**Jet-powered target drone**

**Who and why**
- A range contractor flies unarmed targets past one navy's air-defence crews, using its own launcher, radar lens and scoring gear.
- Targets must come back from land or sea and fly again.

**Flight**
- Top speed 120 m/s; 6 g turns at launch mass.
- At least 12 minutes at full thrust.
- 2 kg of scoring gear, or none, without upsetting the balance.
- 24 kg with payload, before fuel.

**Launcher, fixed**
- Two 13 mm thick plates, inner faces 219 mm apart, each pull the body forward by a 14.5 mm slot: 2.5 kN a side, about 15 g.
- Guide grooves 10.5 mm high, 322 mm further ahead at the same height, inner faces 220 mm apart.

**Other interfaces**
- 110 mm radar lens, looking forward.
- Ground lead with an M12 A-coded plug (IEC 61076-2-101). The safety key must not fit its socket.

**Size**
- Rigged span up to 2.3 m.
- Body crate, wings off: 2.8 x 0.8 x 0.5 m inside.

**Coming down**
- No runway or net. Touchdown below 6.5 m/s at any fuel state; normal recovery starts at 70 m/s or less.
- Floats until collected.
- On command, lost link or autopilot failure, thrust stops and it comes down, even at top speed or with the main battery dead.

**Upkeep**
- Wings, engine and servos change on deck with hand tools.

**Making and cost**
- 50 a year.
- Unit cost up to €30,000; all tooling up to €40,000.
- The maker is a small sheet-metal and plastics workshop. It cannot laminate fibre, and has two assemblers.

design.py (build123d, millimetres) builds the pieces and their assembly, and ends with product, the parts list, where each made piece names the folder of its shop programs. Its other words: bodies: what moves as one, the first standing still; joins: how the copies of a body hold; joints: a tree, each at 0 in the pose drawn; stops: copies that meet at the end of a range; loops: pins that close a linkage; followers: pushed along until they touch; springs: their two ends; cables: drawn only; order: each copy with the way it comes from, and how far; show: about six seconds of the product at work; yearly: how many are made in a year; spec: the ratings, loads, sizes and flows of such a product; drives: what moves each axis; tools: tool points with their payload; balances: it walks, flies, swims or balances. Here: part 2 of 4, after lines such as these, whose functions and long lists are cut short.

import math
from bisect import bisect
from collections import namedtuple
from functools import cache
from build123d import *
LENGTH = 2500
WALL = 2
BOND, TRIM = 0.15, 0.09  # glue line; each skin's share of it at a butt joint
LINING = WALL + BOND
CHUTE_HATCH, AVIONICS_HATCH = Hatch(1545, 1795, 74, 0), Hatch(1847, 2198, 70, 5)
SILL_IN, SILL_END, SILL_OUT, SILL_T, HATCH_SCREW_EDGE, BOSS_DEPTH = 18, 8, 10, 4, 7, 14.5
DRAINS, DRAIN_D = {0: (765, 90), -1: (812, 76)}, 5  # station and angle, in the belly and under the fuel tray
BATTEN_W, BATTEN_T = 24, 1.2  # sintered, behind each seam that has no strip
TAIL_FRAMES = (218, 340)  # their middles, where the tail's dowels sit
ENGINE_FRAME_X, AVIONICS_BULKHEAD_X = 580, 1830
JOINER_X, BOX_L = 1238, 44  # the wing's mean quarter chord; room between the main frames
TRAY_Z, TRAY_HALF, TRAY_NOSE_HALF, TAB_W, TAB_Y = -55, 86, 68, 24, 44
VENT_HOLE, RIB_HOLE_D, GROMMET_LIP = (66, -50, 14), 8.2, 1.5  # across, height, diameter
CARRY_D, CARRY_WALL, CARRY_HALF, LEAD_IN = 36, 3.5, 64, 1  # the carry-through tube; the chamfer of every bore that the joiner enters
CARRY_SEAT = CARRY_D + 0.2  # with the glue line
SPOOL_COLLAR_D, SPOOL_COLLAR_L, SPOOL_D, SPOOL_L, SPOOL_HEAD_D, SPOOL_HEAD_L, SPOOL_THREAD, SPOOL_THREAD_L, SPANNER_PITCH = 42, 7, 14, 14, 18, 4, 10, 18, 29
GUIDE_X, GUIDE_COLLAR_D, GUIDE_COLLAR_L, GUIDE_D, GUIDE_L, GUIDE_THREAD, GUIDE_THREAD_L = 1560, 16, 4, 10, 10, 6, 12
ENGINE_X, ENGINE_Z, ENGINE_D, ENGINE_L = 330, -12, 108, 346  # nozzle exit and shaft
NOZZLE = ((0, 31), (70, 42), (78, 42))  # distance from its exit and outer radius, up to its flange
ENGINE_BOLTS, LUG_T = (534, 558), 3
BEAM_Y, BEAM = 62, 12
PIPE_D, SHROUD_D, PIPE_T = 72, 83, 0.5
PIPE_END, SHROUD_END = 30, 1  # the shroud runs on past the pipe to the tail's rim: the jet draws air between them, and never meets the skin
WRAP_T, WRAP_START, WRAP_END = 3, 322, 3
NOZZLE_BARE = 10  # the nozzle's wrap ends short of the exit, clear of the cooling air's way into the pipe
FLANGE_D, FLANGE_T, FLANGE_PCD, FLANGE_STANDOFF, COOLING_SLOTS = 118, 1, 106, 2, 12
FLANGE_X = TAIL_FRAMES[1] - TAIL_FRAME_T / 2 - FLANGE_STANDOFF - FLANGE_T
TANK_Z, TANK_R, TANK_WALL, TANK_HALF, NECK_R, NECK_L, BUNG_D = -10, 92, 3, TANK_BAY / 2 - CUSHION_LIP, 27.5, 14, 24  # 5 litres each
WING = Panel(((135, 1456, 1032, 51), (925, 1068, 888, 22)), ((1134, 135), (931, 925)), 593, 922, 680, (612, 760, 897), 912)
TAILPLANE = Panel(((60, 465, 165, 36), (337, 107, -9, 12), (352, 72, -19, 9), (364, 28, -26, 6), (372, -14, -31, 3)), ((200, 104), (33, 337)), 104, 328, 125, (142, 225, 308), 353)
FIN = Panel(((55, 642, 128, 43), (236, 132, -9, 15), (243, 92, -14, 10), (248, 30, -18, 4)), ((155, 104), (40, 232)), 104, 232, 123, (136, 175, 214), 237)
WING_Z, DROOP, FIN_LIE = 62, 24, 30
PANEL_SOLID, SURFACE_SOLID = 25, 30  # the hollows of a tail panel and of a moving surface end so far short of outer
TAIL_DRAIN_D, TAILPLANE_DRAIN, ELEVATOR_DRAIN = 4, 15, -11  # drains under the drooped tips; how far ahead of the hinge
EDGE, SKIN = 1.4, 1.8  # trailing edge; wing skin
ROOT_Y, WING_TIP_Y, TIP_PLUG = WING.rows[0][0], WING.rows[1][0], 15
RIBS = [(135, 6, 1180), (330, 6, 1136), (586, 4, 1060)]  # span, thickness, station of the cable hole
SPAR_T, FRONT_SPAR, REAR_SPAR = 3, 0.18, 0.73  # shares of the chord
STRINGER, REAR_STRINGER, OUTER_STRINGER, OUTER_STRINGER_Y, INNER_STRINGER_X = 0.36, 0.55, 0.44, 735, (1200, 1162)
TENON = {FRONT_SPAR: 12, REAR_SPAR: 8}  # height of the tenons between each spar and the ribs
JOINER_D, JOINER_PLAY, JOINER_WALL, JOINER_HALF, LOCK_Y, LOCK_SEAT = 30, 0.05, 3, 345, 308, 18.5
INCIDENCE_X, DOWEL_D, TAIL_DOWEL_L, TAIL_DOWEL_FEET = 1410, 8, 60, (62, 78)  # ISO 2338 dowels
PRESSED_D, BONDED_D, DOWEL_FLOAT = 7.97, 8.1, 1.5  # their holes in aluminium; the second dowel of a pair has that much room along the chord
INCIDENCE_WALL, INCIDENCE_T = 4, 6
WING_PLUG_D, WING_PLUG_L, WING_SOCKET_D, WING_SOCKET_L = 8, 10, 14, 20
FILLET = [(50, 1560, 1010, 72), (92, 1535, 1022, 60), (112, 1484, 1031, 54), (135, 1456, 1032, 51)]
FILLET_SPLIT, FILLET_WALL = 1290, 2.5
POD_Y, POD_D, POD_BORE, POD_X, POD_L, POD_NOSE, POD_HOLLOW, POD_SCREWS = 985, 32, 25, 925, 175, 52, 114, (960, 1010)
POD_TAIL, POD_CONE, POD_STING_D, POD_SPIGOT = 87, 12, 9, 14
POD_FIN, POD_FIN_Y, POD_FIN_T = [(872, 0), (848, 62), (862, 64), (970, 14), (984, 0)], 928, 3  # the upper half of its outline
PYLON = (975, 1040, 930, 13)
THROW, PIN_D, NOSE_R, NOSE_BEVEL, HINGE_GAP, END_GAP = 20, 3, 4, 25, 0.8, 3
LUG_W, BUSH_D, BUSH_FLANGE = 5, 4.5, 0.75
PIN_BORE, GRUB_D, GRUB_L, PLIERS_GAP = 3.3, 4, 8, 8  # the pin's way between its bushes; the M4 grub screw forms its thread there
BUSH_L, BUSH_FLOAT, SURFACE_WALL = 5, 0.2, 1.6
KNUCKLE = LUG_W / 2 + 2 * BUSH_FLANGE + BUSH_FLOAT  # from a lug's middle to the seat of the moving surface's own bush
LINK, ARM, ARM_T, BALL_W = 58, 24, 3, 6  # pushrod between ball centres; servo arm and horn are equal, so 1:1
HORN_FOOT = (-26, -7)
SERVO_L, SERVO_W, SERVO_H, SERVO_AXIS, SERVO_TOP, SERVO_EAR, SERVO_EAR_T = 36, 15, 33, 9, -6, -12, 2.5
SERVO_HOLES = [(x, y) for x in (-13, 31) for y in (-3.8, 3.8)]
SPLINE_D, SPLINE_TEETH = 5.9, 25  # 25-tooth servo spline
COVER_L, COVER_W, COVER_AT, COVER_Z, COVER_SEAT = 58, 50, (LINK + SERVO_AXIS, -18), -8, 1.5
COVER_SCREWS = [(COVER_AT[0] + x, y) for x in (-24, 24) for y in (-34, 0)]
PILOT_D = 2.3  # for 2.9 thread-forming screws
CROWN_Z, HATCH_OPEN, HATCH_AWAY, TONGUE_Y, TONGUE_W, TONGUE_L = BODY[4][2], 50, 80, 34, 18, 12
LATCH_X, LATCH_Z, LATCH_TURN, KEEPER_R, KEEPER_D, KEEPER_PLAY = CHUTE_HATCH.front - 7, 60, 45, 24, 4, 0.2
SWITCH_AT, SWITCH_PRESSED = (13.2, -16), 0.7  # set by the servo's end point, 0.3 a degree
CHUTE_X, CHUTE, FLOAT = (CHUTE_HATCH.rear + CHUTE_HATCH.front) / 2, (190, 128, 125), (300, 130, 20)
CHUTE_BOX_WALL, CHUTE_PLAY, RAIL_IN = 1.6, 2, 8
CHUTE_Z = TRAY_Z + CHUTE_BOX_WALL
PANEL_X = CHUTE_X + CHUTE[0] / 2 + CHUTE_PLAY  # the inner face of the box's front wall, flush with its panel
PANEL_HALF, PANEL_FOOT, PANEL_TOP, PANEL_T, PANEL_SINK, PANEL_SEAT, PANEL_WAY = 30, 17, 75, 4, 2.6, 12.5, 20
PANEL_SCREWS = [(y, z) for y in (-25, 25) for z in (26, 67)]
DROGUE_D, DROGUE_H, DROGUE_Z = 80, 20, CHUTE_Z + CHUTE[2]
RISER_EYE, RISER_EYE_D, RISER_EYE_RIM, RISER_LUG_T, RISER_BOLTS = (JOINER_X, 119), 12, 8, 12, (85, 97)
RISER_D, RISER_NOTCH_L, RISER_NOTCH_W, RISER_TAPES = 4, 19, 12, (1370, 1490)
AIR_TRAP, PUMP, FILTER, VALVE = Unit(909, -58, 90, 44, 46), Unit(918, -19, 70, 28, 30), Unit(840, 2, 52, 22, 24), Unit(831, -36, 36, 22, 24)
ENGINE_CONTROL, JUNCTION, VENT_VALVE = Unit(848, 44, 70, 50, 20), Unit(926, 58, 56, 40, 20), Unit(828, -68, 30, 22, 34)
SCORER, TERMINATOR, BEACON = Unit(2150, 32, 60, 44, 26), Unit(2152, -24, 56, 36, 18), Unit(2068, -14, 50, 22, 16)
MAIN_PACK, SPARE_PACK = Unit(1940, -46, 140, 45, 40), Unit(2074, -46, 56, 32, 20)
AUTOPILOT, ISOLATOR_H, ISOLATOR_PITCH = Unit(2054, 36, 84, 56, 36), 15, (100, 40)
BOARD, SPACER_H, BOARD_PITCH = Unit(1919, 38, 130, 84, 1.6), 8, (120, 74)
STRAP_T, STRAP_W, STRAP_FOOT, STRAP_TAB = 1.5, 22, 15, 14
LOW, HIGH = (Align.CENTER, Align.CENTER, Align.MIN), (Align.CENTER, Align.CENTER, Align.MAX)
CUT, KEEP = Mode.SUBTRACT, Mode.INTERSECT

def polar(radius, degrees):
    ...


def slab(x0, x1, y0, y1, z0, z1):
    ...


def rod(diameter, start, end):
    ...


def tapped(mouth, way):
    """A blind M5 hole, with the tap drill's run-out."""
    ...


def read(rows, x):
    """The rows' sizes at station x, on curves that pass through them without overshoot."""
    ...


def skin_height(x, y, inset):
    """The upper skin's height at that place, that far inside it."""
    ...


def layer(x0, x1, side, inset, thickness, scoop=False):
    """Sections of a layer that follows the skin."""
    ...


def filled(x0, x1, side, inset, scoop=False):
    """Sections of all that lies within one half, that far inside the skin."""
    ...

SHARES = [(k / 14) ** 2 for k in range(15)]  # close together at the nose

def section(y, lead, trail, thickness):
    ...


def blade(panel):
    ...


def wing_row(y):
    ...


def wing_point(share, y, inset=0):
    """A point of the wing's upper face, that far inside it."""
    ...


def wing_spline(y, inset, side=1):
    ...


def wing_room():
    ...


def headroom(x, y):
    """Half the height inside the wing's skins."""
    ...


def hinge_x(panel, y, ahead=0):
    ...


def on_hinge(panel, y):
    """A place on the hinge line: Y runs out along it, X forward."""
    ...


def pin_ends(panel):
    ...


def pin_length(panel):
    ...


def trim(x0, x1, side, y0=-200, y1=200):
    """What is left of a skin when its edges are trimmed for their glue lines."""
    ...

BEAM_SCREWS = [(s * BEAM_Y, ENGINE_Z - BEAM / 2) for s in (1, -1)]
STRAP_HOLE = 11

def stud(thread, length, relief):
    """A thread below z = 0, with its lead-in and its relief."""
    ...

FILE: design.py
def make_launch_spool():
    """Along Z. The carriage's prong takes it, under the wing's joiner."""
    top = SPOOL_COLLAR_L + SPOOL_L
    with BuildPart() as spool:
        with BuildSketch(Plane.XZ):
            Polygon(*stud(SPOOL_THREAD, SPOOL_THREAD_L, 3), (SPOOL_COLLAR_D / 2, 0), (SPOOL_COLLAR_D / 2, SPOOL_COLLAR_L - 2), (SPOOL_COLLAR_D / 2 - 2, SPOOL_COLLAR_L),
                    (SPOOL_D / 2, SPOOL_COLLAR_L), (SPOOL_D / 2, top), (SPOOL_HEAD_D / 2, top), (SPOOL_HEAD_D / 2, top + SPOOL_HEAD_L - 1),
                    (SPOOL_HEAD_D / 2 - 1, top + SPOOL_HEAD_L), (0, top + SPOOL_HEAD_L), align=None)
        revolve(axis=Axis.Z)
        with Locations([(s * SPANNER_PITCH / 2, 0, SPOOL_COLLAR_L) for s in (1, -1)]):
            Hole(2, SPOOL_COLLAR_L + 1)  # for a pin spanner
    return spool.part


def make_guide_pin():
    top = GUIDE_COLLAR_L + GUIDE_L
    with BuildPart() as pin:
        with BuildSketch(Plane.XZ):
            Polygon(*stud(GUIDE_THREAD, GUIDE_THREAD_L, 2), (GUIDE_COLLAR_D / 2, 0), (GUIDE_COLLAR_D / 2, GUIDE_COLLAR_L), (GUIDE_D / 2, GUIDE_COLLAR_L),
                    (GUIDE_D / 2, top - 1), (GUIDE_D / 2 - 1, top), (0, top), align=None)
        revolve(axis=Axis.Z)
    return pin.part


def make_wing_joiner():
    with BuildPart() as joiner:
        add(rod(JOINER_D - JOINER_PLAY, (0, -JOINER_HALF, 0), (0, JOINER_HALF, 0)))  # drawn tube, ground to slide in the H7 bores of the carry-through tube and ribs
        add(rod(JOINER_D - 2 * JOINER_WALL, (0, -JOINER_HALF, 0), (0, JOINER_HALF, 0)), mode=CUT)
        add([rod(5, (0, s * LOCK_Y, JOINER_D), (0, s * LOCK_Y, -JOINER_D)) for s in (1, -1)], mode=CUT)
    return joiner.part


# ================================================================ exhaust and tanks
def rolled_tube(diameter, end):
    with BuildPart() as tube:
        with BuildSketch():
            Circle(diameter / 2)
            Circle(diameter / 2 - PIPE_T, mode=CUT)
        extrude(amount=FLANGE_X - end)
    return tube.part


def make_exhaust_pipe():
    return rolled_tube(PIPE_D, PIPE_END)


def make_exhaust_shroud():
    return rolled_tube(SHROUD_D, SHROUD_END)


def make_exhaust_flange():
    """Pipe and shroud are TIG welded to it, and cooling air passes between them. Ceramic washers keep its heat from the frame."""
    with BuildPart() as flange:
        with BuildSketch():
            Circle(FLANGE_D / 2)
            Circle(PIPE_D / 2 - 1.5, mode=CUT)
            with PolarLocations((PIPE_D + SHROUD_D) / 4 - 0.4, COOLING_SLOTS):
                SlotOverall(17, 4, rotation=90, mode=CUT)
            with PolarLocations(FLANGE_PCD / 2, 4, 45):
                Circle(2.25, mode=CUT)
            with Locations([(y, z - ENGINE_Z) for y, z in BEAM_SCREWS]):
                Circle(8, mode=CUT)
        extrude(amount=FLANGE_T)
    return flange.part


def tank_body(inset=0):
    """Along Z: a barrel with dished ends, and a neck at each end that sits in a frame."""
    end = [(TANK_R - 2, TANK_HALF - 9), (NECK_R + 14, TANK_HALF), (NECK_R, TANK_HALF), (NECK_R - 0.7, TANK_HALF + NECK_L)]
    half = [(r, -z) for r, z in end[::-1]] + [(TANK_R, 0)] + end
    with BuildPart() as body:
        with BuildSketch(Plane.XZ) as profile:
            Polygon(*half, *[(-r, z) for r, z in half[::-1]], align=None)
            for (r, _), radius in zip(end, (20, 30, 0.5, 6.5)):
                fillet([v for v in profile.vertices() if abs(abs(v.X) - r) < 0.01], radius)
            if inset:
                offset(amount=-inset)
            split(bisect_by=Plane.YZ)
        revolve(axis=Axis.Z)
    return body.part


def make_fuel_tank():
    solid, room = tank_body(), tank_body(TANK_WALL)
    with BuildPart() as tank:
        add(solid)
        add(room, mode=CUT)
        with Locations((0, 0, TANK_HALF + NECK_L)):
            Hole(BUNG_D / 2, 2 * TANK_WALL)
    return tank.part


# ================================================================ wings
HINGE_FACE = NOSE_R + HINGE_GAP


def bay_corners(panel):
    """The fixed part's outline round the moving surface: inner end at the tail, its corner, and out along the hinge."""
    first, last = panel.inner - END_GAP, panel.outer + 60
    return [(hinge_x(panel, first, -120), first), (hinge_x(panel, first, HINGE_FACE), first), (hinge_x(panel, last, HINGE_FACE), last), (hinge_x(panel, last, -120), last)]


def cover_plan(panel, grow=0):
    with BuildSketch() as plan:
        with Locations(on_hinge(panel, panel.horn) * Pos(*COVER_AT)):
            RectangleRounded(COVER_L + 2 * grow, COVER_W + 2 * grow, 3 + grow)
    return plan.face()


def wing_skin(side):
    """The left wing's upper (1) or lower (-1) skin."""
    sections, window = [], cover_plan(WING, 0.6)
    for y in (ROOT_Y, WING_TIP_Y):
        out, inner = wing_spline(y, 0, side), wing_spline(y, SKIN, side)
        heel = Vector((out @ 1).X, y, 0)
        sections.append(Face(Wire([out, Edge.make_line(out @ 1, heel), Edge.make_line(heel, inner @ 1), inner, Edge.make_line(inner @ 0, out @ 0)])))
    with BuildPart() as part:
        loft(sections, ruled=True)
        add(trim(0, LENGTH, side, ROOT_Y, WING_TIP_Y), mode=KEEP)
        with BuildSketch() as bay:
            Polygon(*bay_corners(WING), align=None)
            fillet(bay.vertices().sort_by(Axis.X)[-1], 3)
            if side < 0:
                add(window)
                with Locations((JOINER_X, LOCK_Y)):
                    Circle(5.5)
        extrude(amount=40, both=True, mode=CUT)
    return part.part


def other_hand(part):
    """The piece for the right side, which is placed upside down."""
    with BuildPart() as twin:
        add(part)
        mirror(about=Plane.XY, mode=Mode.REPLACE)
    return twin.part


@cache
def make_left_upper_wing_skin():
    return wing_skin(1)


@cache
def make_left_lower_wing_skin():
    return wing_skin(-1)


def make_right_upper_wing_skin():
    return other_hand(make_left_upper_wing_skin())


def make_right_lower_wing_skin():
    return other_hand(make_left_lower_wing_skin())


def spar_x(share, y):
    _, lead, trail, _ = wing_row(y)
    return lead + (trail - lead) * share


def spar_angle(share):
    return math.atan2(spar_x(share, ROOT_Y) - spar_x(share, WING_TIP_Y), WING_TIP_Y - ROOT_Y)


def spar_face(share, y, way):
    """The station of a spar's front (1) or rear (-1) face."""
    return spar_x(share, y) + way * SPAR_T / 2 / math.cos(spar_angle(share))


def rib(k):
    """Flat in XY, Y up. A spar that ends at the rib is tenoned into it; where a spar runs on, the rib is tenoned into the spar."""
    y, t, cable = RIBS[k]
    xs = [spar_x(0.025 + 0.885 * u, y + t) for u in SHARES]
    top = [(x, min(headroom(x, y), headroom(x, y + t))) for x in xs]
    with BuildPart() as part:
        with BuildSketch():
            with BuildLine():
                Spline(top)
                Spline([(x, -h) for x, h in top])
                for x, h in (top[0], top[-1]):
                    Line((x, h), (x, -h))
            make_face()
            for share, way, runs_on in ((FRONT_SPAR, 1, k > 0), (REAR_SPAR, -1, k == 1)):
                near, far = sorted((spar_face(share, y, 1), spar_face(share, y + t, -1)))[::way]
                if runs_on:
                    with Locations((near + way * 99.9, 0)):
                        Rectangle(200, 60, mode=CUT)
                with Locations(((near + far) / 2, 0)):
                    Rectangle(abs(far - near) + 0.4, TENON[share] + 0.3 * (not runs_on), mode=Mode.ADD if runs_on else CUT)
            holes = [(cable, RIB_HOLE_D)] + [(JOINER_X, JOINER_D + 0.02)] * (k < 2) + [(INCIDENCE_X, PRESSED_D)] * (k == 0)
            for x, d in holes + ([(1335, 28), (1290, 28)], [(1190, 20)], [(1107, 14)])[k]:
                with Locations((x, 0)):
                    Circle(d / 2, mode=CUT)
        extrude(amount=t)
        if k < 2:
            chamfer(part.edges().filter_by(GeomType.CIRCLE).group_by(Axis.Z)[-1].sort_by(SortBy.RADIUS)[-1], LEAD_IN)
    return part.part


def make_root_rib():
    return rib(0)


def make_joiner_rib():
    return rib(1)


def make_aileron_rib():
    return rib(2)


def web_place(x, y, angle):
    """A web lies flat in XY: X runs out along it from that point, Y up."""
    c, s = math.cos(angle), math.sin(angle)
    return Plane(origin=(x, y, 0), x_dir=(-s, c, 0), z_dir=(c, s, 0)).offset(-SPAR_T / 2).location


def spar_place(share):
    return web_place(spar_x(share, ROOT_Y), ROOT_Y, spar_angle(share))


def spar(share, first, last, crossed=(), ends_in=()):
    """As deep as the wing; it has a mortise for each rib that it crosses, and a tenon for each that it ends in."""
    c, ends = math.cos(spar_angle(share)), []
    for y in (first + 1, last - 1):
        ends.append(((y - ROOT_Y) / c, min(headroom(spar_x(share, y) + s * SPAR_T / 2 / c, y) for s in (1, -1))))
    with BuildPart() as web:
        with BuildSketch():
            Polygon(*[(s, -h) for s, h in ends], *ends[::-1], align=None)
            for y, t, _ in crossed:
                with Locations(((y + t / 2 - ROOT_Y) / c, 0)):
                    Rectangle(t / c + SPAR_T * math.tan(spar_angle(share)) + 0.4, TENON[share] + 0.3, mode=CUT)
            for y, t, _ in ends_in:
                with Locations(((y + t / 2 + (2 if y < first else -2) - ROOT_Y) / c, 0)):
                    Rectangle((t + 2.4) / c, TENON[share])
        extrude(amount=SPAR_T)
    return web.part


def make_front_spar():
    return spar(FRONT_SPAR, sum(RIBS[0][:2]), WING_TIP_Y - TIP_PLUG, RIBS[1:], RIBS[:1])


def make_rear_spar():
    return spar(REAR_SPAR, sum(RIBS[0][:2]), RIBS[2][0], RIBS[1:2], RIBS[::2])


def make_stringer():
    return spar(STRINGER, JOINER_HALF + 2, RIBS[2][0])


def make_rear_stringer():
    return spar(REAR_STRINGER, sum(RIBS[1][:2]), RIBS[2][0])


def make_outer_stringer():
    return spar(OUTER_STRINGER, OUTER_STRINGER_Y, WING_TIP_Y - TIP_PLUG)


INNER_BAY = (sum(RIBS[0][:2]), RIBS[1][0])
INNER_STRINGER_ANGLE = math.atan2(INNER_STRINGER_X[0] - INNER_STRINGER_X[1], INNER_BAY[1] - INNER_BAY[0])


def inner_web(x, angle, gap):
    """The outline of a web across the inner bay, from station x at the root rib, that far short of both ribs."""
    top = []
    for k in range(7):
        out = gap + (INNER_BAY[1] - INNER_BAY[0] - 2 * gap) * k / 6
        top.append((out / math.cos(angle), min(headroom(x - out * math.tan(angle) + s * SPAR_T / 2, INNER_BAY[0] + out) for s in (1, -1))))
    return top + [(s, -h) for s, h in top[::-1]]


def make_inner_stringer():
    with BuildPart() as web:
        with BuildSketch():
            Polygon(*inner_web(INNER_STRINGER_X[0], INNER_STRINGER_ANGLE, 1), align=None)
        extrude(amount=SPAR_T)
    return web.part


def edge_batten(start, end):
    """Bonded into the nose of the lower skin; the upper skin closes on it."""
    def line(y, inset, shares):
        top = [wing_point(share, y, inset) for share in shares]
        return top[:0:-1] + [Vector(p.X, y, -p.Z) for p in top]
    sections, shares = [], (0.008, 0.018, 0.032, 0.05, 0.07)
    for y in (start, end):
        outer, inner = line(y, SKIN + BOND, (0, 0.002, *shares)), line(y, SKIN + BOND + BATTEN_T, (0, *shares))
        sections.append(Face(Wire.make_polygon(outer + inner[::-1])))
    with BuildPart() as batten:
        loft(sections, ruled=True)
    return batten.part


def make_inner_edge_batten():
    return edge_batten(INNER_BAY[0] + 1, RIBS[2][0] - TRIM)


def make_outer_edge_batten():
    return edge_batten(RIBS[2][0] + TRIM, WING_TIP_Y - TIP_PLUG - 1)


def make_joiner_sleeve():
    """Leads the joiner from rib to rib, seats the screw that locks the wing on, and has a web up to each skin."""
    first, last = INNER_BAY
    with BuildPart() as sleeve:
        add(rod(JOINER_D + 4, (0, first, 0), (0, last, 0)))
        with BuildSketch(Plane(origin=(0, first, 0), x_dir=(0, 1, 0), z_dir=(1, 0, 0))):
            Polygon(*inner_web(JOINER_X, 0, 0), align=None)
        extrude(amount=SPAR_T / 2, both=True)
        add(rod(14, (0, LOCK_Y, 0), (0, LOCK_Y, -LOCK_SEAT)))
        add([rod(JOINER_D + 0.4, (0, first, 0), (0, last, 0)), rod(5.5, (0, LOCK_Y, JOINER_D), (0, LOCK_Y, -JOINER_D)),
             rod(14, (0, LOCK_Y, -LOCK_SEAT), (0, LOCK_Y, -JOINER_D))], mode=CUT)
    return sleeve.part


def hinge_lugs(panel):
    """Three eyes that stand back from the fixed part, each bored for a bush; these and the surface's own are bonded in line on the pin."""
    with BuildPart() as lugs:
        for y in panel.lugs:
            with BuildSketch(Plane(on_hinge(panel, y) * Rot(90, 0, 0))):
                Circle(NOSE_R)
                Rectangle(HINGE_FACE + 2, 2 * NOSE_R, align=(Align.MIN, Align.CENTER))
                Circle(BUSH_D / 2 + 0.1, mode=CUT)
            extrude(amount=LUG_W / 2, both=True)
    return lugs.part


def make_hinge_spar():
    first, last, lugs = WING.inner - END_GAP, WING_TIP_Y - TIP_PLUG, hinge_lugs(WING)
    with BuildPart() as beam:
        with BuildSketch():
            Polygon(*[(hinge_x(WING, y, HINGE_FACE + ahead), y) for y, ahead in ((first, 0), (first, 7), (last, 7), (last, 0))], align=None)
        extrude(amount=30, both=True)
        add(wing_room(), mode=KEEP)
        add(lugs)
    return beam.part


def servo_pocket(panel):
    """The room for a servo on its carrier, with four bosses for the carrier's screws and a way for the lead."""
    recess, place = cover_plan(panel, 0.3), on_hinge(panel, panel.horn)
    with BuildPart() as pocket:
        with BuildSketch(Plane(place).offset(COVER_Z)):
            with Locations(COVER_AT):
                Rectangle(COVER_L - 4, COVER_W - 4)
            with Locations(COVER_SCREWS):
                Rectangle(10, 14, mode=CUT)
                Circle(PILOT_D / 2)
        extrude(amount=-2 * COVER_Z - 0.2)
        extrude(recess.moved(Pos(0, 0, COVER_Z)), amount=20, dir=(0, 0, -1))
        with Locations(place):
            add(rod(8, (COVER_AT[0], -38, 0), (COVER_AT[0], -56, 0)))
    return pocket.part


@cache
def make_left_servo_box():
    plan, pocket = cover_plan(WING, 4), servo_pocket(WING)
    with BuildPart() as box:
        extrude(plan, amount=30, both=True)
        add(wing_room(), mode=KEEP)
        add(pocket, mode=CUT)
    return box.part


def make_right_servo_box():
    return other_hand(make_left_servo_box())


def servo_carrier(panel):
    """A flush cover with two posts; the servo is screwed to it before it goes in."""
    plan, place = cover_plan(panel), on_hinge(panel, panel.horn)
    seat = SERVO_EAR - SERVO_EAR_T
    with BuildPart() as carrier:
        extrude(plan.moved(Pos(0, 0, COVER_Z)), amount=20, dir=(0, 0, -1))
        add(blade(panel), mode=KEEP)
        with Locations(place):
            add([slab(LINK + x - 3.7, LINK + x + 3.7, seat - 11, seat, COVER_Z - 0.5, SERVO_W / 2 - 0.3) for x, _ in SERVO_HOLES[::2]])
            add([rod(PILOT_D, (LINK + x, seat, z), (LINK + x, seat - 12, z)) for x, z in SERVO_HOLES], mode=CUT)
            add(slab(LINK - 10, LINK + 10, -ARM_T, 20, -30, 0), mode=CUT)  # the arm swings here
            add([rod(3.2, (x, y, COVER_Z + 1), (x, y, -30)) for x, y in COVER_SCREWS], mode=CUT)
            add([rod(6.2, (x, y, COVER_Z - COVER_SEAT), (x, y, -30)) for x, y in COVER_SCREWS], mode=CUT)
    return carrier.part


@cache
def make_left_aileron_servo_carrier():
    return servo_carrier(WING)


def make_right_aileron_servo_carrier():
    return other_hand(make_left_aileron_servo_carrier())


@cache
def make_left_elevator_servo_carrier():
    return servo_carrier(TAILPLANE)


def make_right_elevator_servo_carrier():
    return other_hand(make_left_elevator_servo_carrier())


def make_rudder_servo_carrier():
    return servo_carrier(FIN)


def tail_drain(solid, ahead):
    """Through the underside at the low end of a drooped hollow, which floods at a sea landing."""
    y = TAILPLANE.outer - solid - TAIL_DRAIN_D
    x = hinge_x(TAILPLANE, y, ahead)
    return rod(TAIL_DRAIN_D, (x, y, 0), (x, y, -20))


def moving_surface(panel):
    """What lies behind the hinge: hollow, with a bevelled round nose and a bush beside each lug; on the tail it carries the tip as a horn balance."""
    place, (tx, tz) = on_hinge(panel, panel.horn), polar(NOSE_R, NOSE_BEVEL)
    back = tx - (30 - tz) * math.tan(math.radians(NOSE_BEVEL))
    with BuildPart() as surface:
        with BuildSketch(Plane(place * Rot(90, 0, 0))):
            with BuildLine():
                ThreePointArc((tx, -tz), (NOSE_R, 0), (tx, tz))
                Polyline((tx, tz), (back, 30), (-120, 30), (-120, -30), (back, -30), (tx, -tz))
            make_face()
        extrude(amount=420, both=True)
        if panel is not WING:
            add(slab(-100, 300, panel.outer, panel.outer + 80, -25, 25))
        add(slab(-100, LENGTH, panel.inner, panel.outer + 70 * (panel is not WING), -24, 24), mode=KEEP)
        add(blade(panel), mode=KEEP)
        with BuildPart(mode=CUT):  # open at the inner end, where the powder comes out
            loft([section(y, lead, trail + 18, t - 2 * SURFACE_WALL) for y, lead, trail, t in panel.rows[:2]], ruled=True)
            with BuildSketch():
                near, far = panel.inner - 1, panel.outer - SURFACE_SOLID
                Polygon(*[(hinge_x(panel, y, ahead), y) for y, ahead in ((near, -7), (near, -120), (far, -120), (far, -7))], align=None)
                with Locations(place):
                    Rectangle(-2 * HORN_FOOT[0] + 6, ARM_T + 8, mode=CUT)
            extrude(amount=30, both=True, mode=KEEP)
        with Locations([on_hinge(panel, y) for y in panel.lugs]):
            add([slab(-HINGE_FACE, 10, -LUG_W / 2 - 0.3, KNUCKLE, -20, 20), rod(BUSH_D + 0.2, (0, 0, 0), (0, KNUCKLE + BUSH_L, 0))], mode=CUT)
        with Locations(on_hinge(panel, panel.lugs[1])):
            add(slab(-HINGE_FACE, 10, -LUG_W / 2 - PLIERS_GAP, 0, -20, 20), mode=CUT)  # pliers walk the pin out here
        with Locations(on_hinge(panel, pin_ends(panel)[0])):
            head = pin_length(panel) + 0.5 + GRUB_L
            add([rod(PIN_BORE, (0, -0.5, 0), (0, head, 0)), rod(GRUB_D + 0.2, (0, head, 0), (0, head + 30, 0))], mode=CUT)
        with Locations(place):
            add(slab(HORN_FOOT[0] - 0.1, HORN_FOOT[1] + 0.1, -ARM_T / 2 - 0.1, ARM_T / 2 + 0.1, -20, 1.1), mode=CUT)
        if panel is TAILPLANE:
            add(tail_drain(SURFACE_SOLID, ELEVATOR_DRAIN), mode=CUT)
    return surface.part


@cache
def make_left_aileron():
    return moving_surface(WING)


def make_right_aileron():
    return other_hand(make_left_aileron())


@cache
def make_left_elevator():
    return moving_surface(TAILPLANE)


def make_right_elevator():
    return other_hand(make_left_elevator())


def make_rudder():
    return moving_surface(FIN)


def make_control_horn():
    """Flat in XY, with the hinge at the origin and its eye on +Y."""
    rear, front = HORN_FOOT
    with BuildPart() as horn:
        with BuildSketch():
            with BuildLine():
                Polyline((-3, ARM + 3), (rear, 9), (rear, -1), (front, -1), (front, 12), (3, ARM - 3))
                ThreePointArc((3, ARM - 3), (3, ARM + 3), (-3, ARM + 3))
            make_face()
            with Locations((0, ARM)):
                Circle(1.55, mode=CUT)
        extrude(amount=ARM_T)
    return horn.part


def hinge_pin(panel):
    with BuildPart() as pin:
        Cylinder(PIN_D / 2, pin_length(panel), align=LOW)
    return pin.part


def make_aileron_pin():
    return hinge_pin(WING)


def make_elevator_pin():
    return hinge_pin(TAILPLANE)


def make_rudder_pin():
    return hinge_pin(FIN)


TIP_WAY = Vector(-math.sin(spar_angle(0.4)), math.cos(spar_angle(0.4)))  # the tip's plug goes in along the wing's thickest line


def pylon():
    y, lead, trail, thickness = WING.rows[1]
    return [section(*row) for row in (WING.rows[1], (y + 12, lead - 12, trail + 4, thickness - 4), PYLON)]


def make_wing_tip():
    """Closes the wing, and is the pod's pylon."""
    with BuildPart() as tip:
        add(Solid.extrude(Face(Wire([wing_spline(WING_TIP_Y, SKIN + BOND, side) for side in (1, -1)])), -TIP_WAY * (TIP_PLUG / TIP_WAY.Y)))
        add(slab(hinge_x(WING, WING_TIP_Y - TIP_PLUG, HINGE_FACE + 1), spar_x(0.04, WING_TIP_Y), 0, POD_Y, -20, 20), mode=KEEP)
        loft(pylon(), ruled=True)
        add(rod(POD_D, (800, POD_Y, 0), (1200, POD_Y, 0)), mode=CUT)
        add([rod(4, (x, POD_Y, 0), (x, POD_Y - POD_D / 2 - 12, 0)) for x in POD_SCREWS], mode=CUT)
        with Locations(on_hinge(WING, WING_TIP_Y)):
            add([rod(GRUB_D + 0.5, (0, -5, 0), (0, 23, 0)), slab(-2.5, 2.5, 22, 60, -10, 10)], mode=CUT)  # the aileron's pin goes in here, with the pod off
    return tip.part


POD_SEAT = POD_BORE / 2 + 0.5


def make_pod():
    """Along Z: an empty housing with a solid nose as its ballast. Its screws go in from outboard."""
    with BuildPart() as pod:
        with BuildSketch(Plane.XZ):
            with BuildLine():
                Polyline((3, POD_L), (0, POD_L), (0, 0), (POD_D / 2, 0), (POD_D / 2, POD_L - POD_NOSE))
                TangentArc((POD_D / 2, POD_L - POD_NOSE), (3, POD_L), tangent=(0, 1))
            make_face()
        revolve(axis=Axis.Z)
        Cylinder(POD_BORE / 2, POD_HOLLOW, align=LOW, mode=CUT)
        for x in POD_SCREWS:
            add([rod(6.5, (POD_D, 0, x - POD_X), (-POD_SEAT, 0, x - POD_X)), rod(3.4, (0, 0, x - POD_X), (-POD_D, 0, x - POD_X))], mode=CUT)
    return pod.part


def make_pod_fins():
    """One swallow-tailed plate, above and below the wing; it is pushed over the pylon to its root, and bonded."""
    with BuildPart() as fins:
        with BuildSketch(Plane.XZ.offset(-POD_FIN_Y)) as outline:
            Polygon(*POD_FIN, *[(x, -z) for x, z in POD_FIN[-2:0:-1]], align=None)
            fillet(outline.vertices(), 2)
        extrude(amount=POD_FIN_T / 2, both=True)
        with BuildPart(mode=CUT):
            loft([face.moved(Pos(0, 0.5, 0)) for face in pylon()[:2]], ruled=True)
    return fins.part


def make_pod_tail():
    """Along Z: it closes the pod, and ends in a sting."""
    spigot, sting = POD_BORE / 2 - 0.1, POD_STING_D / 2
    with BuildPart() as tail:
        with BuildSketch(Plane.XZ):
            Polygon((0, POD_SPIGOT), (spigot - 0.7, POD_SPIGOT), (spigot, POD_SPIGOT - 0.7), (spigot, 0), (POD_D / 2, 0), (POD_D / 2, -2), (sting, -POD_CONE),
                    (sting, 2 - POD_TAIL), (sting - 2, -POD_TAIL), (0, -POD_TAIL), align=None)
        revolve(axis=Axis.Z)
    return tail.part


def make_incidence_bush():
    """Slotted along the chord: it sets the wing's incidence, and leaves its place to the joiner."""
    with BuildPart() as bush:
        with BuildSketch():
            SlotCenterToCenter(2 * DOWEL_FLOAT, BONDED_D + 2 * INCIDENCE_WALL)
            SlotCenterToCenter(2 * DOWEL_FLOAT, BONDED_D, mode=CUT)
        extrude(amount=INCIDENCE_T)
    return bush.part


@cache
def root_fillet():
    """Blends the wing into the body, and takes the incidence pin's bush and the aileron lead's socket; both are bonded with the wing rigged on its joiner."""
    with BuildPart() as blend:
        loft([section(y, *read(FILLET, y)) for y in range(FILLET[0][0], ROOT_Y + 1, 17)])
        with BuildPart(mode=CUT):
            loft([section(y, lead - 16, trail + 40, t - 3 * FILLET_WALL) for y in range(FILLET[0][0] - 3, ROOT_Y, 17) for lead, trail, t in [read(FILLET, y)]])
            add(slab(FILLET_SPLIT - FILLET_WALL, FILLET_SPLIT + FILLET_WALL, 0, 200, -50, 50), mode=CUT)
            add([rod(d, (x, 0, 0), (x, 200, 0)) for x, d in ((INCIDENCE_X, 26), (RIBS[0][2], WING_SOCKET_D + 6))], mode=CUT)
        with Locations((0, 0, -WING_Z)):
            add(Solid.extrude(filled(1000, 1001, 1, -BOND)[0], (600, 0, 0)), mode=CUT)
        add([rod(JOINER_D + 0.6, (JOINER_X, 0, 0), (JOINER_X, 200, 0)), rod(WING_SOCKET_D + 2 * BOND, (RIBS[0][2], 0, 0), (RIBS[0][2], 200, 0)),
             rod(DOWEL_D + 4, (INCIDENCE_X, 0, 0), (INCIDENCE_X, 200, 0))], mode=CUT)
        with BuildSketch(Plane.XZ.offset(-ROOT_Y)):
            with Locations((INCIDENCE_X, 0)):
                SlotCenterToCenter(2 * DOWEL_FLOAT, BONDED_D + 2 * (INCIDENCE_WALL + BOND))
        extrude(amount=INCIDENCE_T, mode=CUT)
    return blend.part


def fillet_half(keep):
    blend = root_fillet()
    with BuildPart() as half:
        add(blend)
        split(bisect_by=Plane.YZ.offset(FILLET_SPLIT), keep=keep)
    return half.part


@cache
def make_left_front_fillet():
    return fillet_half(Keep.TOP)


@cache
def make_left_rear_fillet():
    return fillet_half(Keep.BOTTOM)


def make_right_front_fillet():
    return other_hand(make_left_front_fillet())


def make_right_rear_fillet():
    return other_hand(make_left_rear_fillet())


# ================================================================ tail
def tail_panel(panel, turn):
    """The fixed part: hollow, open toward the body, with a servo pocket, two dowel sockets and three hinge lugs."""
    pocket, lugs, block = servo_pocket(panel), hinge_lugs(panel), cover_plan(panel, 2)
    body = Solid.make_loft([f.outer_wire() for f in filled(75, 675, 1 if panel is FIN else -1, -BOND, panel is not FIN)])
    tips = [(x, foot + TAIL_DOWEL_L) for x, foot in zip(TAIL_FRAMES, TAIL_DOWEL_FEET)]
    with BuildPart() as part:
        add(blade(panel))
        with BuildPart(mode=CUT):
            loft([section(y, lead - 14, trail + 22, t - 4.4) for y, lead, trail, t in panel.rows[:2]], ruled=True)
            with BuildSketch():
                far = panel.outer - PANEL_SOLID
                Polygon(*[(hinge_x(panel, y, ahead), y) for y, ahead in ((70, HINGE_FACE + 5), (70, 400), (far, 400), (far, HINGE_FACE + 5))], align=None)
                add(block, mode=CUT)
                for x, y in tips:
                    with Locations((x, y + 3)):
                        Rectangle(DOWEL_D + 5 + DOWEL_FLOAT, 100, align=(Align.CENTER, Align.MAX), mode=CUT)
            extrude(amount=30, both=True, mode=KEEP)
        with BuildSketch():
            Polygon(*bay_corners(panel), align=None)
            with Locations((0, panel.outer - END_GAP)):
                Rectangle(1000, 100, align=(Align.CENTER, Align.MIN))
        extrude(amount=40, both=True, mode=CUT)
        add(lugs)
        add(pocket, mode=CUT)
        (rear_x, rear_y), (front_x, front_y) = tips
        add(rod(DOWEL_D + 0.2, (front_x, 0, 0), (front_x, front_y + 1, 0)), mode=CUT)
        with BuildSketch(Plane.XZ):
            with Locations((rear_x, 0)):
                SlotCenterToCenter(DOWEL_FLOAT, DOWEL_D + 0.2)
        extrude(amount=-rear_y - 1, mode=CUT)
        with Locations(Rot(-turn, 0, 0)):
            add(body, mode=CUT)
        if panel is TAILPLANE:
            add(tail_drain(PANEL_SOLID, TAILPLANE_DRAIN), mode=CUT)
    return part.part


@cache
def make_left_tailplane():
    return tail_panel(TAILPLANE, -DROOP)


def make_right_tailplane():
    return other_hand(make_left_tailplane())


def make_fin():
    panel = tail_panel(FIN, 90)
    with BuildPart() as fin:
        with Locations(Rot(0, 0, -FIN_LIE)):  # it lies aslant in the powder bed
            add(panel)
    return fin.part


# ================================================================ recovery: hatch, latch and riser lug
KEEPER_X = LATCH_X - ARM_T / 2 - ARM_T - 3  # the face of the lug that holds the keeper pin


def make_hatch_frame():
    """Stiffens the hatch. Two tongues hook under the shell behind it, the drogue's spring presses in the middle seat, the lug in front holds the keeper pin."""
    rear, front, half = CHUTE_HATCH.rear + 11, CHUTE_HATCH.front - 8, CHUTE_HATCH.half - 16
    heel, seat = CHUTE_HATCH.rear - TONGUE_L, DROGUE_Z + DROGUE_H
    room = Solid.extrude(filled(heel, front, 1, LINING)[0], (front - heel, 0, 0))
    with BuildPart() as frame:
        extrude(layer(heel - 1, front, 1, LINING, 6)[0], amount=front - heel + 2, dir=(1, 0, 0))
        with BuildSketch():
            with Locations(((rear + front) / 2, 0)):
                RectangleRounded(front - rear, 2 * half, 5)
            with Locations([(CHUTE_X + s * 76, 0) for s in (1, -1)]):
                RectangleRounded(48, 2 * half - 20, 8, mode=CUT)
            with Locations((rear, 0)):
                Rectangle(40, RISER_NOTCH_W + 2, mode=CUT)
            with Locations([(heel, s * (TONGUE_Y + TONGUE_W / 2)) for s in (1, -1)]):
                RectangleRounded(rear - heel + 8, TONGUE_W, 4, align=(Align.MIN, Align.CENTER))
        extrude(amount=130, mode=KEEP)
        add(rod(DROGUE_D + 10, (CHUTE_X, 0, seat - 3), (CHUTE_X, 0, CROWN_Z)) & room)
        add([rod(DROGUE_D + 2, (CHUTE_X, 0, 0), (CHUTE_X, 0, seat)), rod(DROGUE_D - 2, (CHUTE_X, 0, seat + 2.5), (CHUTE_X, 0, CROWN_Z))], mode=CUT)
        add(slab(KEEPER_X - 12, KEEPER_X, -6, 6, LATCH_Z + KEEPER_R - 6, 102))
        add(rod(KEEPER_D + 0.1, (KEEPER_X - 13, 0, LATCH_Z + KEEPER_R), (KEEPER_X + 1, 0, LATCH_Z + KEEPER_R)), mode=CUT)
    return frame.part

def make_riser_lug():
    """Flat in XY, Y up. It sits on the carry-through tube, is screwed to both main frames, and stands up through the crown."""
    rear, front, (x, y), foot = JOINER_X - BOX_L / 2, JOINER_X + BOX_L / 2, RISER_EYE, WING_Z - CARRY_SEAT / 2 - 4
    with BuildPart() as lug:
        with BuildSketch():
            with BuildSketch():
                with Locations((JOINER_X, foot)):
                    Rectangle(BOX_L, CROWN_Z - foot, align=(Align.CENTER, Align.MIN))
                with Locations(RISER_EYE):
                    Circle(RISER_EYE_D / 2 + RISER_EYE_RIM)
                make_hull()
            with Locations((JOINER_X, WING_Z)):
                Circle(CARRY_SEAT / 2, mode=CUT)
        extrude(amount=RISER_LUG_T)
        add(rod(RISER_EYE_D, (x, y, 0), (x, y, RISER_LUG_T)), mode=CUT)
        chamfer(lug.edges().filter_by(GeomType.CIRCLE).group_by(SortBy.RADIUS)[0], 2)  # no edge cuts the riser
        add([h for face, way in ((rear, 1), (front, -1)) for z in RISER_BOLTS for h in tapped((face, z, RISER_LUG_T / 2), (way, 0, 0))], mode=CUT)
    return lug.part


def make_parachute_box():
    """Holds the bag against the launch. Its smooth sides run up flush with the hatch rails, and are bonded under them; it drains aft."""
    length, width = CHUTE[0] + 2 * CHUTE_PLAY, 2 * (CHUTE_HATCH.half - RAIL_IN)
    top = skin_height(CHUTE_X, width / 2 + CHUTE_BOX_WALL, WALL + SILL_T + 0.1)
    with BuildPart() as box:
        with BuildSketch(Plane.XY.offset(TRAY_Z)):
            with Locations((CHUTE_X, 0)):
                RectangleRounded(length + 2 * CHUTE_BOX_WALL, width + 2 * CHUTE_BOX_WALL, 8)
        extrude(amount=top - TRAY_Z)
        offset(amount=-CHUTE_BOX_WALL, openings=box.faces().sort_by(Axis.Z)[-1])
        add([rod(DRAIN_D, (CHUTE_X, y, CHUTE_Z + DRAIN_D), (CHUTE_X - length, y, CHUTE_Z + DRAIN_D)) for y in (-width / 3, width / 3)], mode=CUT)
        add(slab(PANEL_X + 0.5, PANEL_X + PANEL_SEAT, -PANEL_HALF - 3, PANEL_HALF + 3, PANEL_FOOT - 3, top))  # the panel's seat
        add(slab(PANEL_X - 1, PANEL_X + PANEL_T, -PANEL_HALF - 0.3, PANEL_HALF + 0.3, PANEL_FOOT - 0.3, top + 1), mode=CUT)
        add(slab(PANEL_X + PANEL_T - 1, PANEL_X + PANEL_SEAT + 1, -PANEL_WAY, PANEL_WAY, PANEL_FOOT + 5, top + 1), mode=CUT)
        add([rod(PILOT_D, (PANEL_X, y, z), (PANEL_X + PANEL_SEAT + 1, y, z)) for y, z in PANEL_SCREWS], mode=CUT)
    return box.part


def make_box_panel():
    """Opens the way to latch and servo. Its screw heads are sunk, so that the bag leaves past a smooth face."""
    with BuildPart() as panel:
        add(slab(PANEL_X, PANEL_X + PANEL_T, -PANEL_HALF, PANEL_HALF, PANEL_FOOT, PANEL_TOP))
        add([rod(3.2, (PANEL_X - 1, y, z), (PANEL_X + PANEL_T + 1, y, z)) for y, z in PANEL_SCREWS], mode=CUT)
        add([rod(6.2, (PANEL_X - 1, y, z), (PANEL_X + PANEL_SINK, y, z)) for y, z in PANEL_SCREWS], mode=CUT)
    return panel.part


def make_riser_tape():
    """Holds both legs of the riser down on the spine, until the canopy tears them free."""
    with BuildPart() as tape:
        with BuildSketch(Plane.YZ):
            for grow, mode in ((0.3, Mode.ADD), (0, CUT)):
                Circle(CROWN_Z + 0.05 + grow, mode=mode)
                with Locations((0, CROWN_Z)):
                    RectangleRounded(2 * (RISER_D + 0.6 + grow), 2 * (RISER_D + 0.2 + grow), 2, mode=mode)
            with Locations((0, CROWN_Z)):
                Rectangle(44, 20, mode=KEEP)
        extrude(amount=12.5, both=True)
    return tape.part


def make_latch_hook():
    """Flat in XY about the servo's axis. Its finger is concentric, so the hatch's pull cannot turn it; a ramp leads the pin in; its tail works the switch."""
    inner = KEEPER_R + KEEPER_D / 2 + KEEPER_PLAY
    with BuildPart() as hook:
        with BuildSketch():
            Circle(inner + 6)
            Circle(inner, mode=CUT)
            Polygon((0, 0), polar(60, 108), polar(60, 68), align=None, mode=KEEP)
            Polygon((0, 0), polar(inner + 2.5, 109), polar(inner - 0.5, 96), align=None, mode=CUT)
            Polygon((5, -ARM), (7, 0), polar(inner + 4, 63), polar(inner + 5.5, 70), polar(inner + 1, 82), (3.5, 16), (-5, 4), (-5, -ARM), align=None)
            with Locations((0, -ARM)):
                Circle(5)
            with Locations((5, -ARM / 2)):
                Rectangle(5, ARM, align=(Align.MIN, Align.CENTER), mode=CUT)
            with Locations((0, 0), (0, -ARM)):
                Circle(1.55, mode=CUT)
        extrude(amount=ARM_T)
    return hook.part


SWITCH_X = LATCH_X - ARM_T + 3.2  # the face that the switch lies on
SWITCH_SCREWS = [(SWITCH_AT[0], LATCH_Z + SWITCH_AT[1] + s * 4.75) for s in (1, -1)]


def make_latch_bracket():
    """Bonded to the avionics bulkhead; it carries the latch servo and the switch."""
    seat, back = LATCH_X - SERVO_EAR + SERVO_EAR_T, AVIONICS_BULKHEAD_X
    middle = LATCH_Z - SERVO_L / 2 + SERVO_AXIS
    with BuildPart() as bracket:
        add(slab(seat, back, -16, 20, middle - 28, middle + 28))
        add(slab(SWITCH_X, seat, SWITCH_AT[0] - 4, 20, LATCH_Z + SWITCH_AT[1] - 10, LATCH_Z + SWITCH_AT[1] + 10))
        add(slab(seat, back, -SERVO_W / 2 - 0.3, SERVO_W / 2 + 0.3, middle - SERVO_L / 2 - 0.3, middle + SERVO_L / 2 + 0.3), mode=CUT)
        add([rod(PILOT_D, (seat, y, LATCH_Z - x), (back, y, LATCH_Z - x)) for x, y in SERVO_HOLES], mode=CUT)
        add([rod(1.75, (SWITCH_X, y, z), (SWITCH_X + 10, y, z)) for y, z in SWITCH_SCREWS], mode=CUT)
    return bracket.part


# ================================================================ electrics
def pack_strap(pack):
    """A hat of sheet over a battery, with a tab folded down each side."""
    t, top, half, side = STRAP_T, pack.height, pack.length / 2 + 0.6, pack.width / 2 + 0.6
    with BuildPart() as strap:
        for plane, line, width in ((Plane.XZ, [(half + t + STRAP_FOOT, t / 2), (half + t / 2, t / 2), (half + t / 2, top + t / 2)], STRAP_W),
                                   (Plane.YZ, [(side + t / 2, top + t - STRAP_TAB), (side + t / 2, top + t / 2)], STRAP_W)):
            with BuildSketch(plane):
                with BuildLine():
                    FilletPolyline(*line, *[(-u, z) for u, z in line[::-1]], radius=1.5 * t)
                    offset(amount=t / 2, side=Side.BOTH)
                make_face()
                with Locations([(s * line[0][0], line[0][1]) for s in (1, -1)]):
                    Rectangle(2 * t, 2 * t, mode=CUT)
            extrude(amount=width / 2, both=True)
        with Locations([(s * (pack.length / 2 + STRAP_HOLE), 0, t) for s in (1, -1)]):
            Hole(1.7, 2 * t)
    return strap.part


def make_main_pack_strap():
    return pack_strap(MAIN_PACK)


def make_spare_pack_strap():
    return pack_strap(SPARE_PACK)


def make_distribution_board():
    with BuildPart() as board:
        with BuildSketch():
            RectangleRounded(BOARD.length, BOARD.width, 3)
            with GridLocations(*BOARD_PITCH, 2, 2):
                Circle(1.6, mode=CUT)
        extrude(amount=BOARD.height)
    return board.part


# ================================================================ bought units, drawn by their outsides
def turned(points):
    """A solid of revolution about Z through (radius, z)."""
    with BuildPart() as part:
        with BuildSketch(Plane.XZ):
            Polygon(*points, align=None)
        revolve(axis=Axis.Z)
    return part.part


ENGINE_FUEL, ENGINE_PLUG = (272, -30, 36), (272, 30, 36)  # on the front cowl


def make_turbojet_case():
    """Along X from the nozzle: casing, intake bell, starter on three struts, and the mounting clamp."""
    r = ENGINE_D / 2
    with BuildPart() as case:
        with BuildSketch():
            with BuildLine():
                Polyline((300, 36), (292, 33), (262, 33), (240, 46), (232, 46), (232, 8), (92, 8), (92, 40), (70, 40), (0, 30), *NOZZLE, (NOZZLE[-1][0], 45),
                         (82, 45), (102, r), (238, r), (238, r - 1), (241, r - 1), (241, r), (262, r))
                TangentArc((262, r), (300, 40), tangent=(1, 0))
                Line((300, 40), (300, 36))
            make_face()
            Polygon((272, 0), (272, 15), (ENGINE_L - 12, 15), (ENGINE_L - 4, 11), (ENGINE_L, 4), (ENGINE_L, 0), align=None)
        revolve(axis=Axis.X)
        for turn in (90, 210, 330):
            with Locations(Rot(turn, 0, 0)):
                add(slab(278, 286, 12, 36, -1.5, 1.5))
        rear, front = ENGINE_BOLTS[0] - ENGINE_X - 9, ENGINE_BOLTS[1] - ENGINE_X + 9
        add(rod(ENGINE_D + 3, (rear, 0, 0), (front, 0, 0)) - rod(ENGINE_D - 8, (rear, 0, 0), (front, 0, 0)))
        add([slab(rear, front, *sorted((s * (r - 4), s * (BEAM_Y + BEAM / 2))), 0, LUG_T) for s in (1, -1)])
        add([rod(5.5, (x - ENGINE_X, s * BEAM_Y, -1), (x - ENGINE_X, s * BEAM_Y, 9)) for x in ENGINE_BOLTS for s in (1, -1)], mode=CUT)
        add([rod(11, (x, y, z), (x, y, z + 18)) for x, y, z in (ENGINE_FUEL, ENGINE_PLUG)])
    return case.part


def make_nozzle_wrap():
    """Keeps the nozzle's heat from the skin and the tail frame. It is laced on at the bench, and wired to the nozzle's flange."""
    with BuildPart() as wrap:
        with BuildSketch():
            Polygon(*NOZZLE, *[(x, r + WRAP_T) for x, r in reversed(NOZZLE)], align=None)
            split(bisect_by=Plane.YZ.offset(NOZZLE_BARE))
        revolve(axis=Axis.X)
    return wrap.part


def make_turbojet_rotor():
    """Turbine, shaft and radial compressor."""
    with BuildPart() as rotor:
        with BuildSketch():
            Polygon((40, 0), (40, 3), (76, 24), (91.5, 24), (91.5, 7.95), (232.5, 7.95), (232.5, 42), (235, 42), (242, 22), (256, 11), (268, 8), (268, 0), align=None)
        revolve(axis=Axis.X)
        for k in range(7):
            with BuildSketch(Plane(Rot(360 / 7 * k, 0, 0))):
                Polygon((234, 7), (234, 42), (241, 42), (261, 31), (266, 31), (266, 7), align=None)
            extrude(amount=0.6, both=True)
        for k in range(17):
            with Locations(Rot(360 / 17 * k, 0, 0) * Pos(84, 0, 22) * Rot(0, 0, 45)):
                Box(13, 1.2, 17, align=LOW)
    return rotor.part


def spline_outline(play=0):
    return [polar(SPLINE_D / 2 + play - 0.25 * (k % 2), 90 + 180 * k / SPLINE_TEETH) for k in range(2 * SPLINE_TEETH)]


def make_servo_case():
    """The output's axis is Z; the arm turns in the plane z = 0."""
    middle = SERVO_L / 2 - SERVO_AXIS
    with BuildPart() as case:
        with BuildSketch(Plane.XY.offset(SERVO_TOP)):
            with Locations((middle, 0)):
                RectangleRounded(SERVO_L, SERVO_W, 1.5)
        extrude(amount=-SERVO_H)
        with BuildSketch(Plane.XY.offset(SERVO_EAR)):
            with Locations((middle, 0)):
                RectangleRounded(SERVO_L + 15, SERVO_W - 0.4, 1.5)
            with Locations(SERVO_HOLES):
                Circle(1.6, mode=CUT)
        extrude(amount=-SERVO_EAR_T)
        with Locations((0, 0, SERVO_TOP)):
            Hole(SPLINE_D / 2 + 0.04, 8)
    return case.part


def make_servo_output():
    with BuildPart() as output:
        with BuildSketch(Plane.XY.offset(SERVO_TOP + 0.5)):
            Polygon(*spline_outline(), align=None)
        extrude(amount=-SERVO_TOP - 1)
        with Locations((0, 0, SERVO_TOP + 0.5)):
            Cylinder(SPLINE_D / 2, 8.4, align=HIGH)
        with Locations((0, 0, -0.5)):
            Hole(1.5, 7)
    return output.part


def make_servo_arm():
    with BuildPart() as arm:
        with BuildSketch():
            SlotCenterPoint((0, ARM / 2), (0, ARM), 7.4)
            with Locations((0, ARM)):
                Circle(1.5, mode=CUT)
        extrude(amount=ARM_T / 2, both=True)
        with Locations((0, 0, ARM_T / 2)):
            Cylinder(5, ARM_T / 2 - SERVO_TOP - 1, align=HIGH)
        with BuildSketch(Plane.XY.offset(-0.5)):
            Polygon(*spline_outline(0.01), align=None)
        extrude(amount=SERVO_TOP, mode=CUT)
        Cylinder(1.6, 10, mode=CUT)
    return arm.part


ROD_END_D = 3  # bore in the ball (H7)
ROD_END_TH = 3  # thread
ROD_END_B = 6  # ball width
ROD_END_C = 4.5  # eye width
ROD_END_HEAD = 12  # eye diameter
ROD_END_BALL = 7.94  # ball diameter
ROD_END_H = 21  # ball's centre to the end of the shank
ROD_END_TL = 10  # thread length
ROD_END_NECK = 6.5  # shank diameter
ROD_END_AF = 7  # hexagon across flats
ROD_END_HEX = 3  # hexagon length


def make_rod_end_body():
    with BuildPart() as body:
        with Locations(Location((0, 0, 0), (90, 0, 0))):
            Cylinder(ROD_END_HEAD / 2, ROD_END_C)
        fillet(body.edges().filter_by(GeomType.CIRCLE), ROD_END_C * 0.15)
        with Locations((0, 0, -ROD_END_H)):
            Cylinder(ROD_END_NECK / 2, ROD_END_H - ROD_END_BALL / 4 - ROD_END_HEAD / 4, align=(Align.CENTER, Align.CENTER, Align.MIN))
        with BuildSketch(Plane.XY.offset(-ROD_END_H)):
            RegularPolygon(ROD_END_AF / 2, 6, major_radius=False)
        extrude(amount=ROD_END_HEX)
        with Locations((0, 0, -ROD_END_H)):
            Cylinder(ROD_END_TH / 2, ROD_END_TL, align=(Align.CENTER, Align.CENTER, Align.MIN), mode=Mode.SUBTRACT)  # tapped
        with Locations(Location((0, ROD_END_C / 2, 0), (90, 0, 0)), Location((0, -ROD_END_C / 2, 0), (90, 0, 0))):
            Cylinder(ROD_END_BALL * 0.35 + ROD_END_HEAD * 0.15, ROD_END_C * 0.1, mode=Mode.SUBTRACT)  # the race lies a little below the eye's faces
        Sphere(ROD_END_BALL / 2 + 0.03, mode=Mode.SUBTRACT)
    return body.part


def make_rod_end_ball():
    with BuildPart() as ball:
        Sphere(ROD_END_BALL / 2)
        Box(ROD_END_BALL, ROD_END_B, ROD_END_BALL, mode=Mode.INTERSECT)
        with Locations(Location((0, 0, 0), (90, 0, 0))):
            Cylinder(ROD_END_D / 2, ROD_END_B, mode=Mode.SUBTRACT)
    return ball.part


def make_hinge_bush():
    r = PIN_D / 2 + 0.02
    return turned([(r, BUSH_FLANGE), (3.75, BUSH_FLANGE), (3.75, 0), (BUSH_D / 2, 0), (BUSH_D / 2, BUSH_FLANGE - BUSH_L), (r, BUSH_FLANGE - BUSH_L)])


def tube(outer, bore, length):
    """From z = 0 downward."""
    with BuildPart() as part:
        Cylinder(outer / 2, length, align=HIGH)
        if bore:
            Hole(bore / 2)
    return part.part


HEADS = {"ISO7380": {3: (5.7, 1.65, 2), 4: (7.6, 2.2, 2.5), 5: (9.5, 2.75, 3)}, "ISO4762": {3: (5.5, 3, 2.5), 6: (10, 6, 5)}, "TAPPING": {2.2: (4, 1.6, 0), 2.9: (5.5, 2.4, 0)},
         "ISO4017": {6: (10, 4, 0)}}
NUTS = {"ISO4032 M3": (3, 5.5, 2.4, 0), "ISO10511 M3": (3, 5.5, 2.4, 1.6), "ISO7040 M6": (6, 10, 5.2, 1.8), "ISO4035 M6": (6, 10, 3, 0),
        "lock M16": (16, 19, 3, 0)}  # thread, flats, hexagon, nylon collar


@cache
def standard(name):
    """A screw, nut, insert, dowel or threaded rod, by its standard name."""
    kind, size = name.split()
    if name in NUTS:
        d, flats, height, collar = NUTS[name]
        with BuildPart() as nut:
            with BuildSketch():
                RegularPolygon(flats / 2, 6, major_radius=False)
            extrude(amount=height)
            Cylinder(0.47 * flats, height + collar, align=LOW)
            Hole(d / 2)
        return nut.part
    d, length = map(float, size.lstrip("M").split("x"))
    if kind in ("INSERT", "ROD"):
        return tube(d + 1, d, length) if kind == "INSERT" else tube(d, 0, length)
    if kind == "ISO2338":
        return turned([(0, 0), (d * 0.4, 0), (d / 2, d / 10), (d / 2, length - d / 10), (d * 0.4, length), (0, length)])
    if kind == "ISO4026":
        with BuildPart() as grub:
            Cylinder(d / 2, length, align=HIGH)
            with BuildSketch():
                RegularPolygon(d / 4, 6, major_radius=False)
            extrude(amount=-0.6 * d, mode=CUT)
        return grub.part
    head, height, key = HEADS[kind][d]
    if kind == "ISO4017":
        with BuildPart() as bolt:
            with BuildSketch():
                RegularPolygon(head / 2, 6, major_radius=False)
            extrude(amount=height)
            Cylinder(d / 2, length, align=HIGH)
        return bolt.part
    with BuildPart() as screw:
        Cylinder(head / 2, height, align=LOW)
        fillet(screw.edges().sort_by(Axis.Z)[-1], height * (0.1 if kind == "ISO4762" else 0.8))
        Cylinder(d / 2, length, align=HIGH)
        with BuildSketch(Plane.XY.offset(height)):
            if key:
                RegularPolygon(key / 2, 6, major_radius=False)
            else:
                Rectangle(d * 0.8, 0.6)
                Rectangle(0.6, d * 0.8)
        extrude(amount=-height * 0.6, mode=CUT)
    return screw.part


SWITCH_L = 19.8  # case length
SWITCH_H = 10.2  # case height
SWITCH_T = 6.4  # case thickness
SWITCH_BELOW = 2.9  # mounting holes above the case's foot
SWITCH_PITCH = 9.5  # between the mounting holes
SWITCH_HOLE = 2.35  # mounting hole
SWITCH_PX = -2.5  # plunger from the middle, along x
SWITCH_PD = 2  # plunger diameter
SWITCH_TX = [-8, 0.8, 8]  # terminals along x
SWITCH_TERM_W = 3.2  # terminal width
SWITCH_TERM_L = 6.4  # terminal length
SWITCH_TERM_T = 0.5  # terminal thickness
SWITCH_EYE = 1.6  # hole in the terminal, 0 for none
SWITCH_FREE = 8.9  # actuator's top at rest, above the holes


def make_switch_case():
    top = SWITCH_H - SWITCH_BELOW
    with BuildPart() as case:
        with Locations((0, top - SWITCH_H / 2, SWITCH_T / 2)):
            Box(SWITCH_L, SWITCH_H, SWITCH_T)
        chamfer(case.edges().filter_by(Axis.Z), 0.4)
        with Locations((-SWITCH_PITCH / 2, 0, SWITCH_T / 2), (SWITCH_PITCH / 2, 0, SWITCH_T / 2)):
            Cylinder(SWITCH_HOLE / 2, SWITCH_T, mode=Mode.SUBTRACT)
        with Locations(Location((SWITCH_PX, top - 1, SWITCH_T / 2), (90, 0, 0))):
            Cylinder(SWITCH_PD / 2 + 0.05, 2.4, mode=Mode.SUBTRACT)  # the plunger's guide
        with BuildSketch(Plane.XY.offset(SWITCH_T - 1.2)):
            with Locations((0, top - SWITCH_H / 2)):
                Rectangle(SWITCH_L, SWITCH_H)
                Rectangle(SWITCH_L - 0.4, SWITCH_H - 0.4, mode=Mode.SUBTRACT)
        extrude(amount=0.15, mode=Mode.SUBTRACT)  # joint of case and cover
    return case.part


def make_switch_plunger():
    foot = SWITCH_H - SWITCH_BELOW - 1.2
    with BuildPart() as plunger:
        with Locations(Location((SWITCH_PX, (SWITCH_FREE + foot) / 2, SWITCH_T / 2), (90, 0, 0))):
            Cylinder(SWITCH_PD / 2, SWITCH_FREE - foot)
        fillet(plunger.edges().group_by(Axis.Y)[-1], SWITCH_PD / 5)
    return plunger.part


def make_switch_terminals():
    with BuildPart() as tabs:
        with Locations(*[(x, -SWITCH_BELOW - SWITCH_TERM_L / 2, SWITCH_T / 2) for x in SWITCH_TX]):
            Box(SWITCH_TERM_T, SWITCH_TERM_L, SWITCH_TERM_W)
        if SWITCH_EYE:
            with Locations(*[Location((x, -SWITCH_BELOW - SWITCH_TERM_L + 2.2, SWITCH_T / 2), (0, 90, 0)) for x in SWITCH_TX]):
                Cylinder(SWITCH_EYE / 2, 2, mode=Mode.SUBTRACT)
    return tabs.part


PORTS = {AIR_TRAP: [(-36, 0), (30, 0)], PUMP: [(-24, -7), (-24, 7), (-8, 0)], FILTER: [(18, 0), (-18, 0)], VALVE: [(11, 0), (-11, 0), (0, 0)],
         ENGINE_CONTROL: [(26, 14), (26, -14), (-26, 0), (0, -14)], JUNCTION: [(18, 6), (-18, 12), (-6, 12), (6, 12), (-18, -12), (-4, -12)], VENT_VALVE: [(8, 0), (-8, 0)],
         SCORER: [(-20, -10), (20, -10)], TERMINATOR: [(-20, -10), (-20, 10), (-8, 0), (6, -10)], BEACON: [(16, 0)],
         AUTOPILOT: [(-32, 8), (34, -12), (34, 12), (20, 21)]}
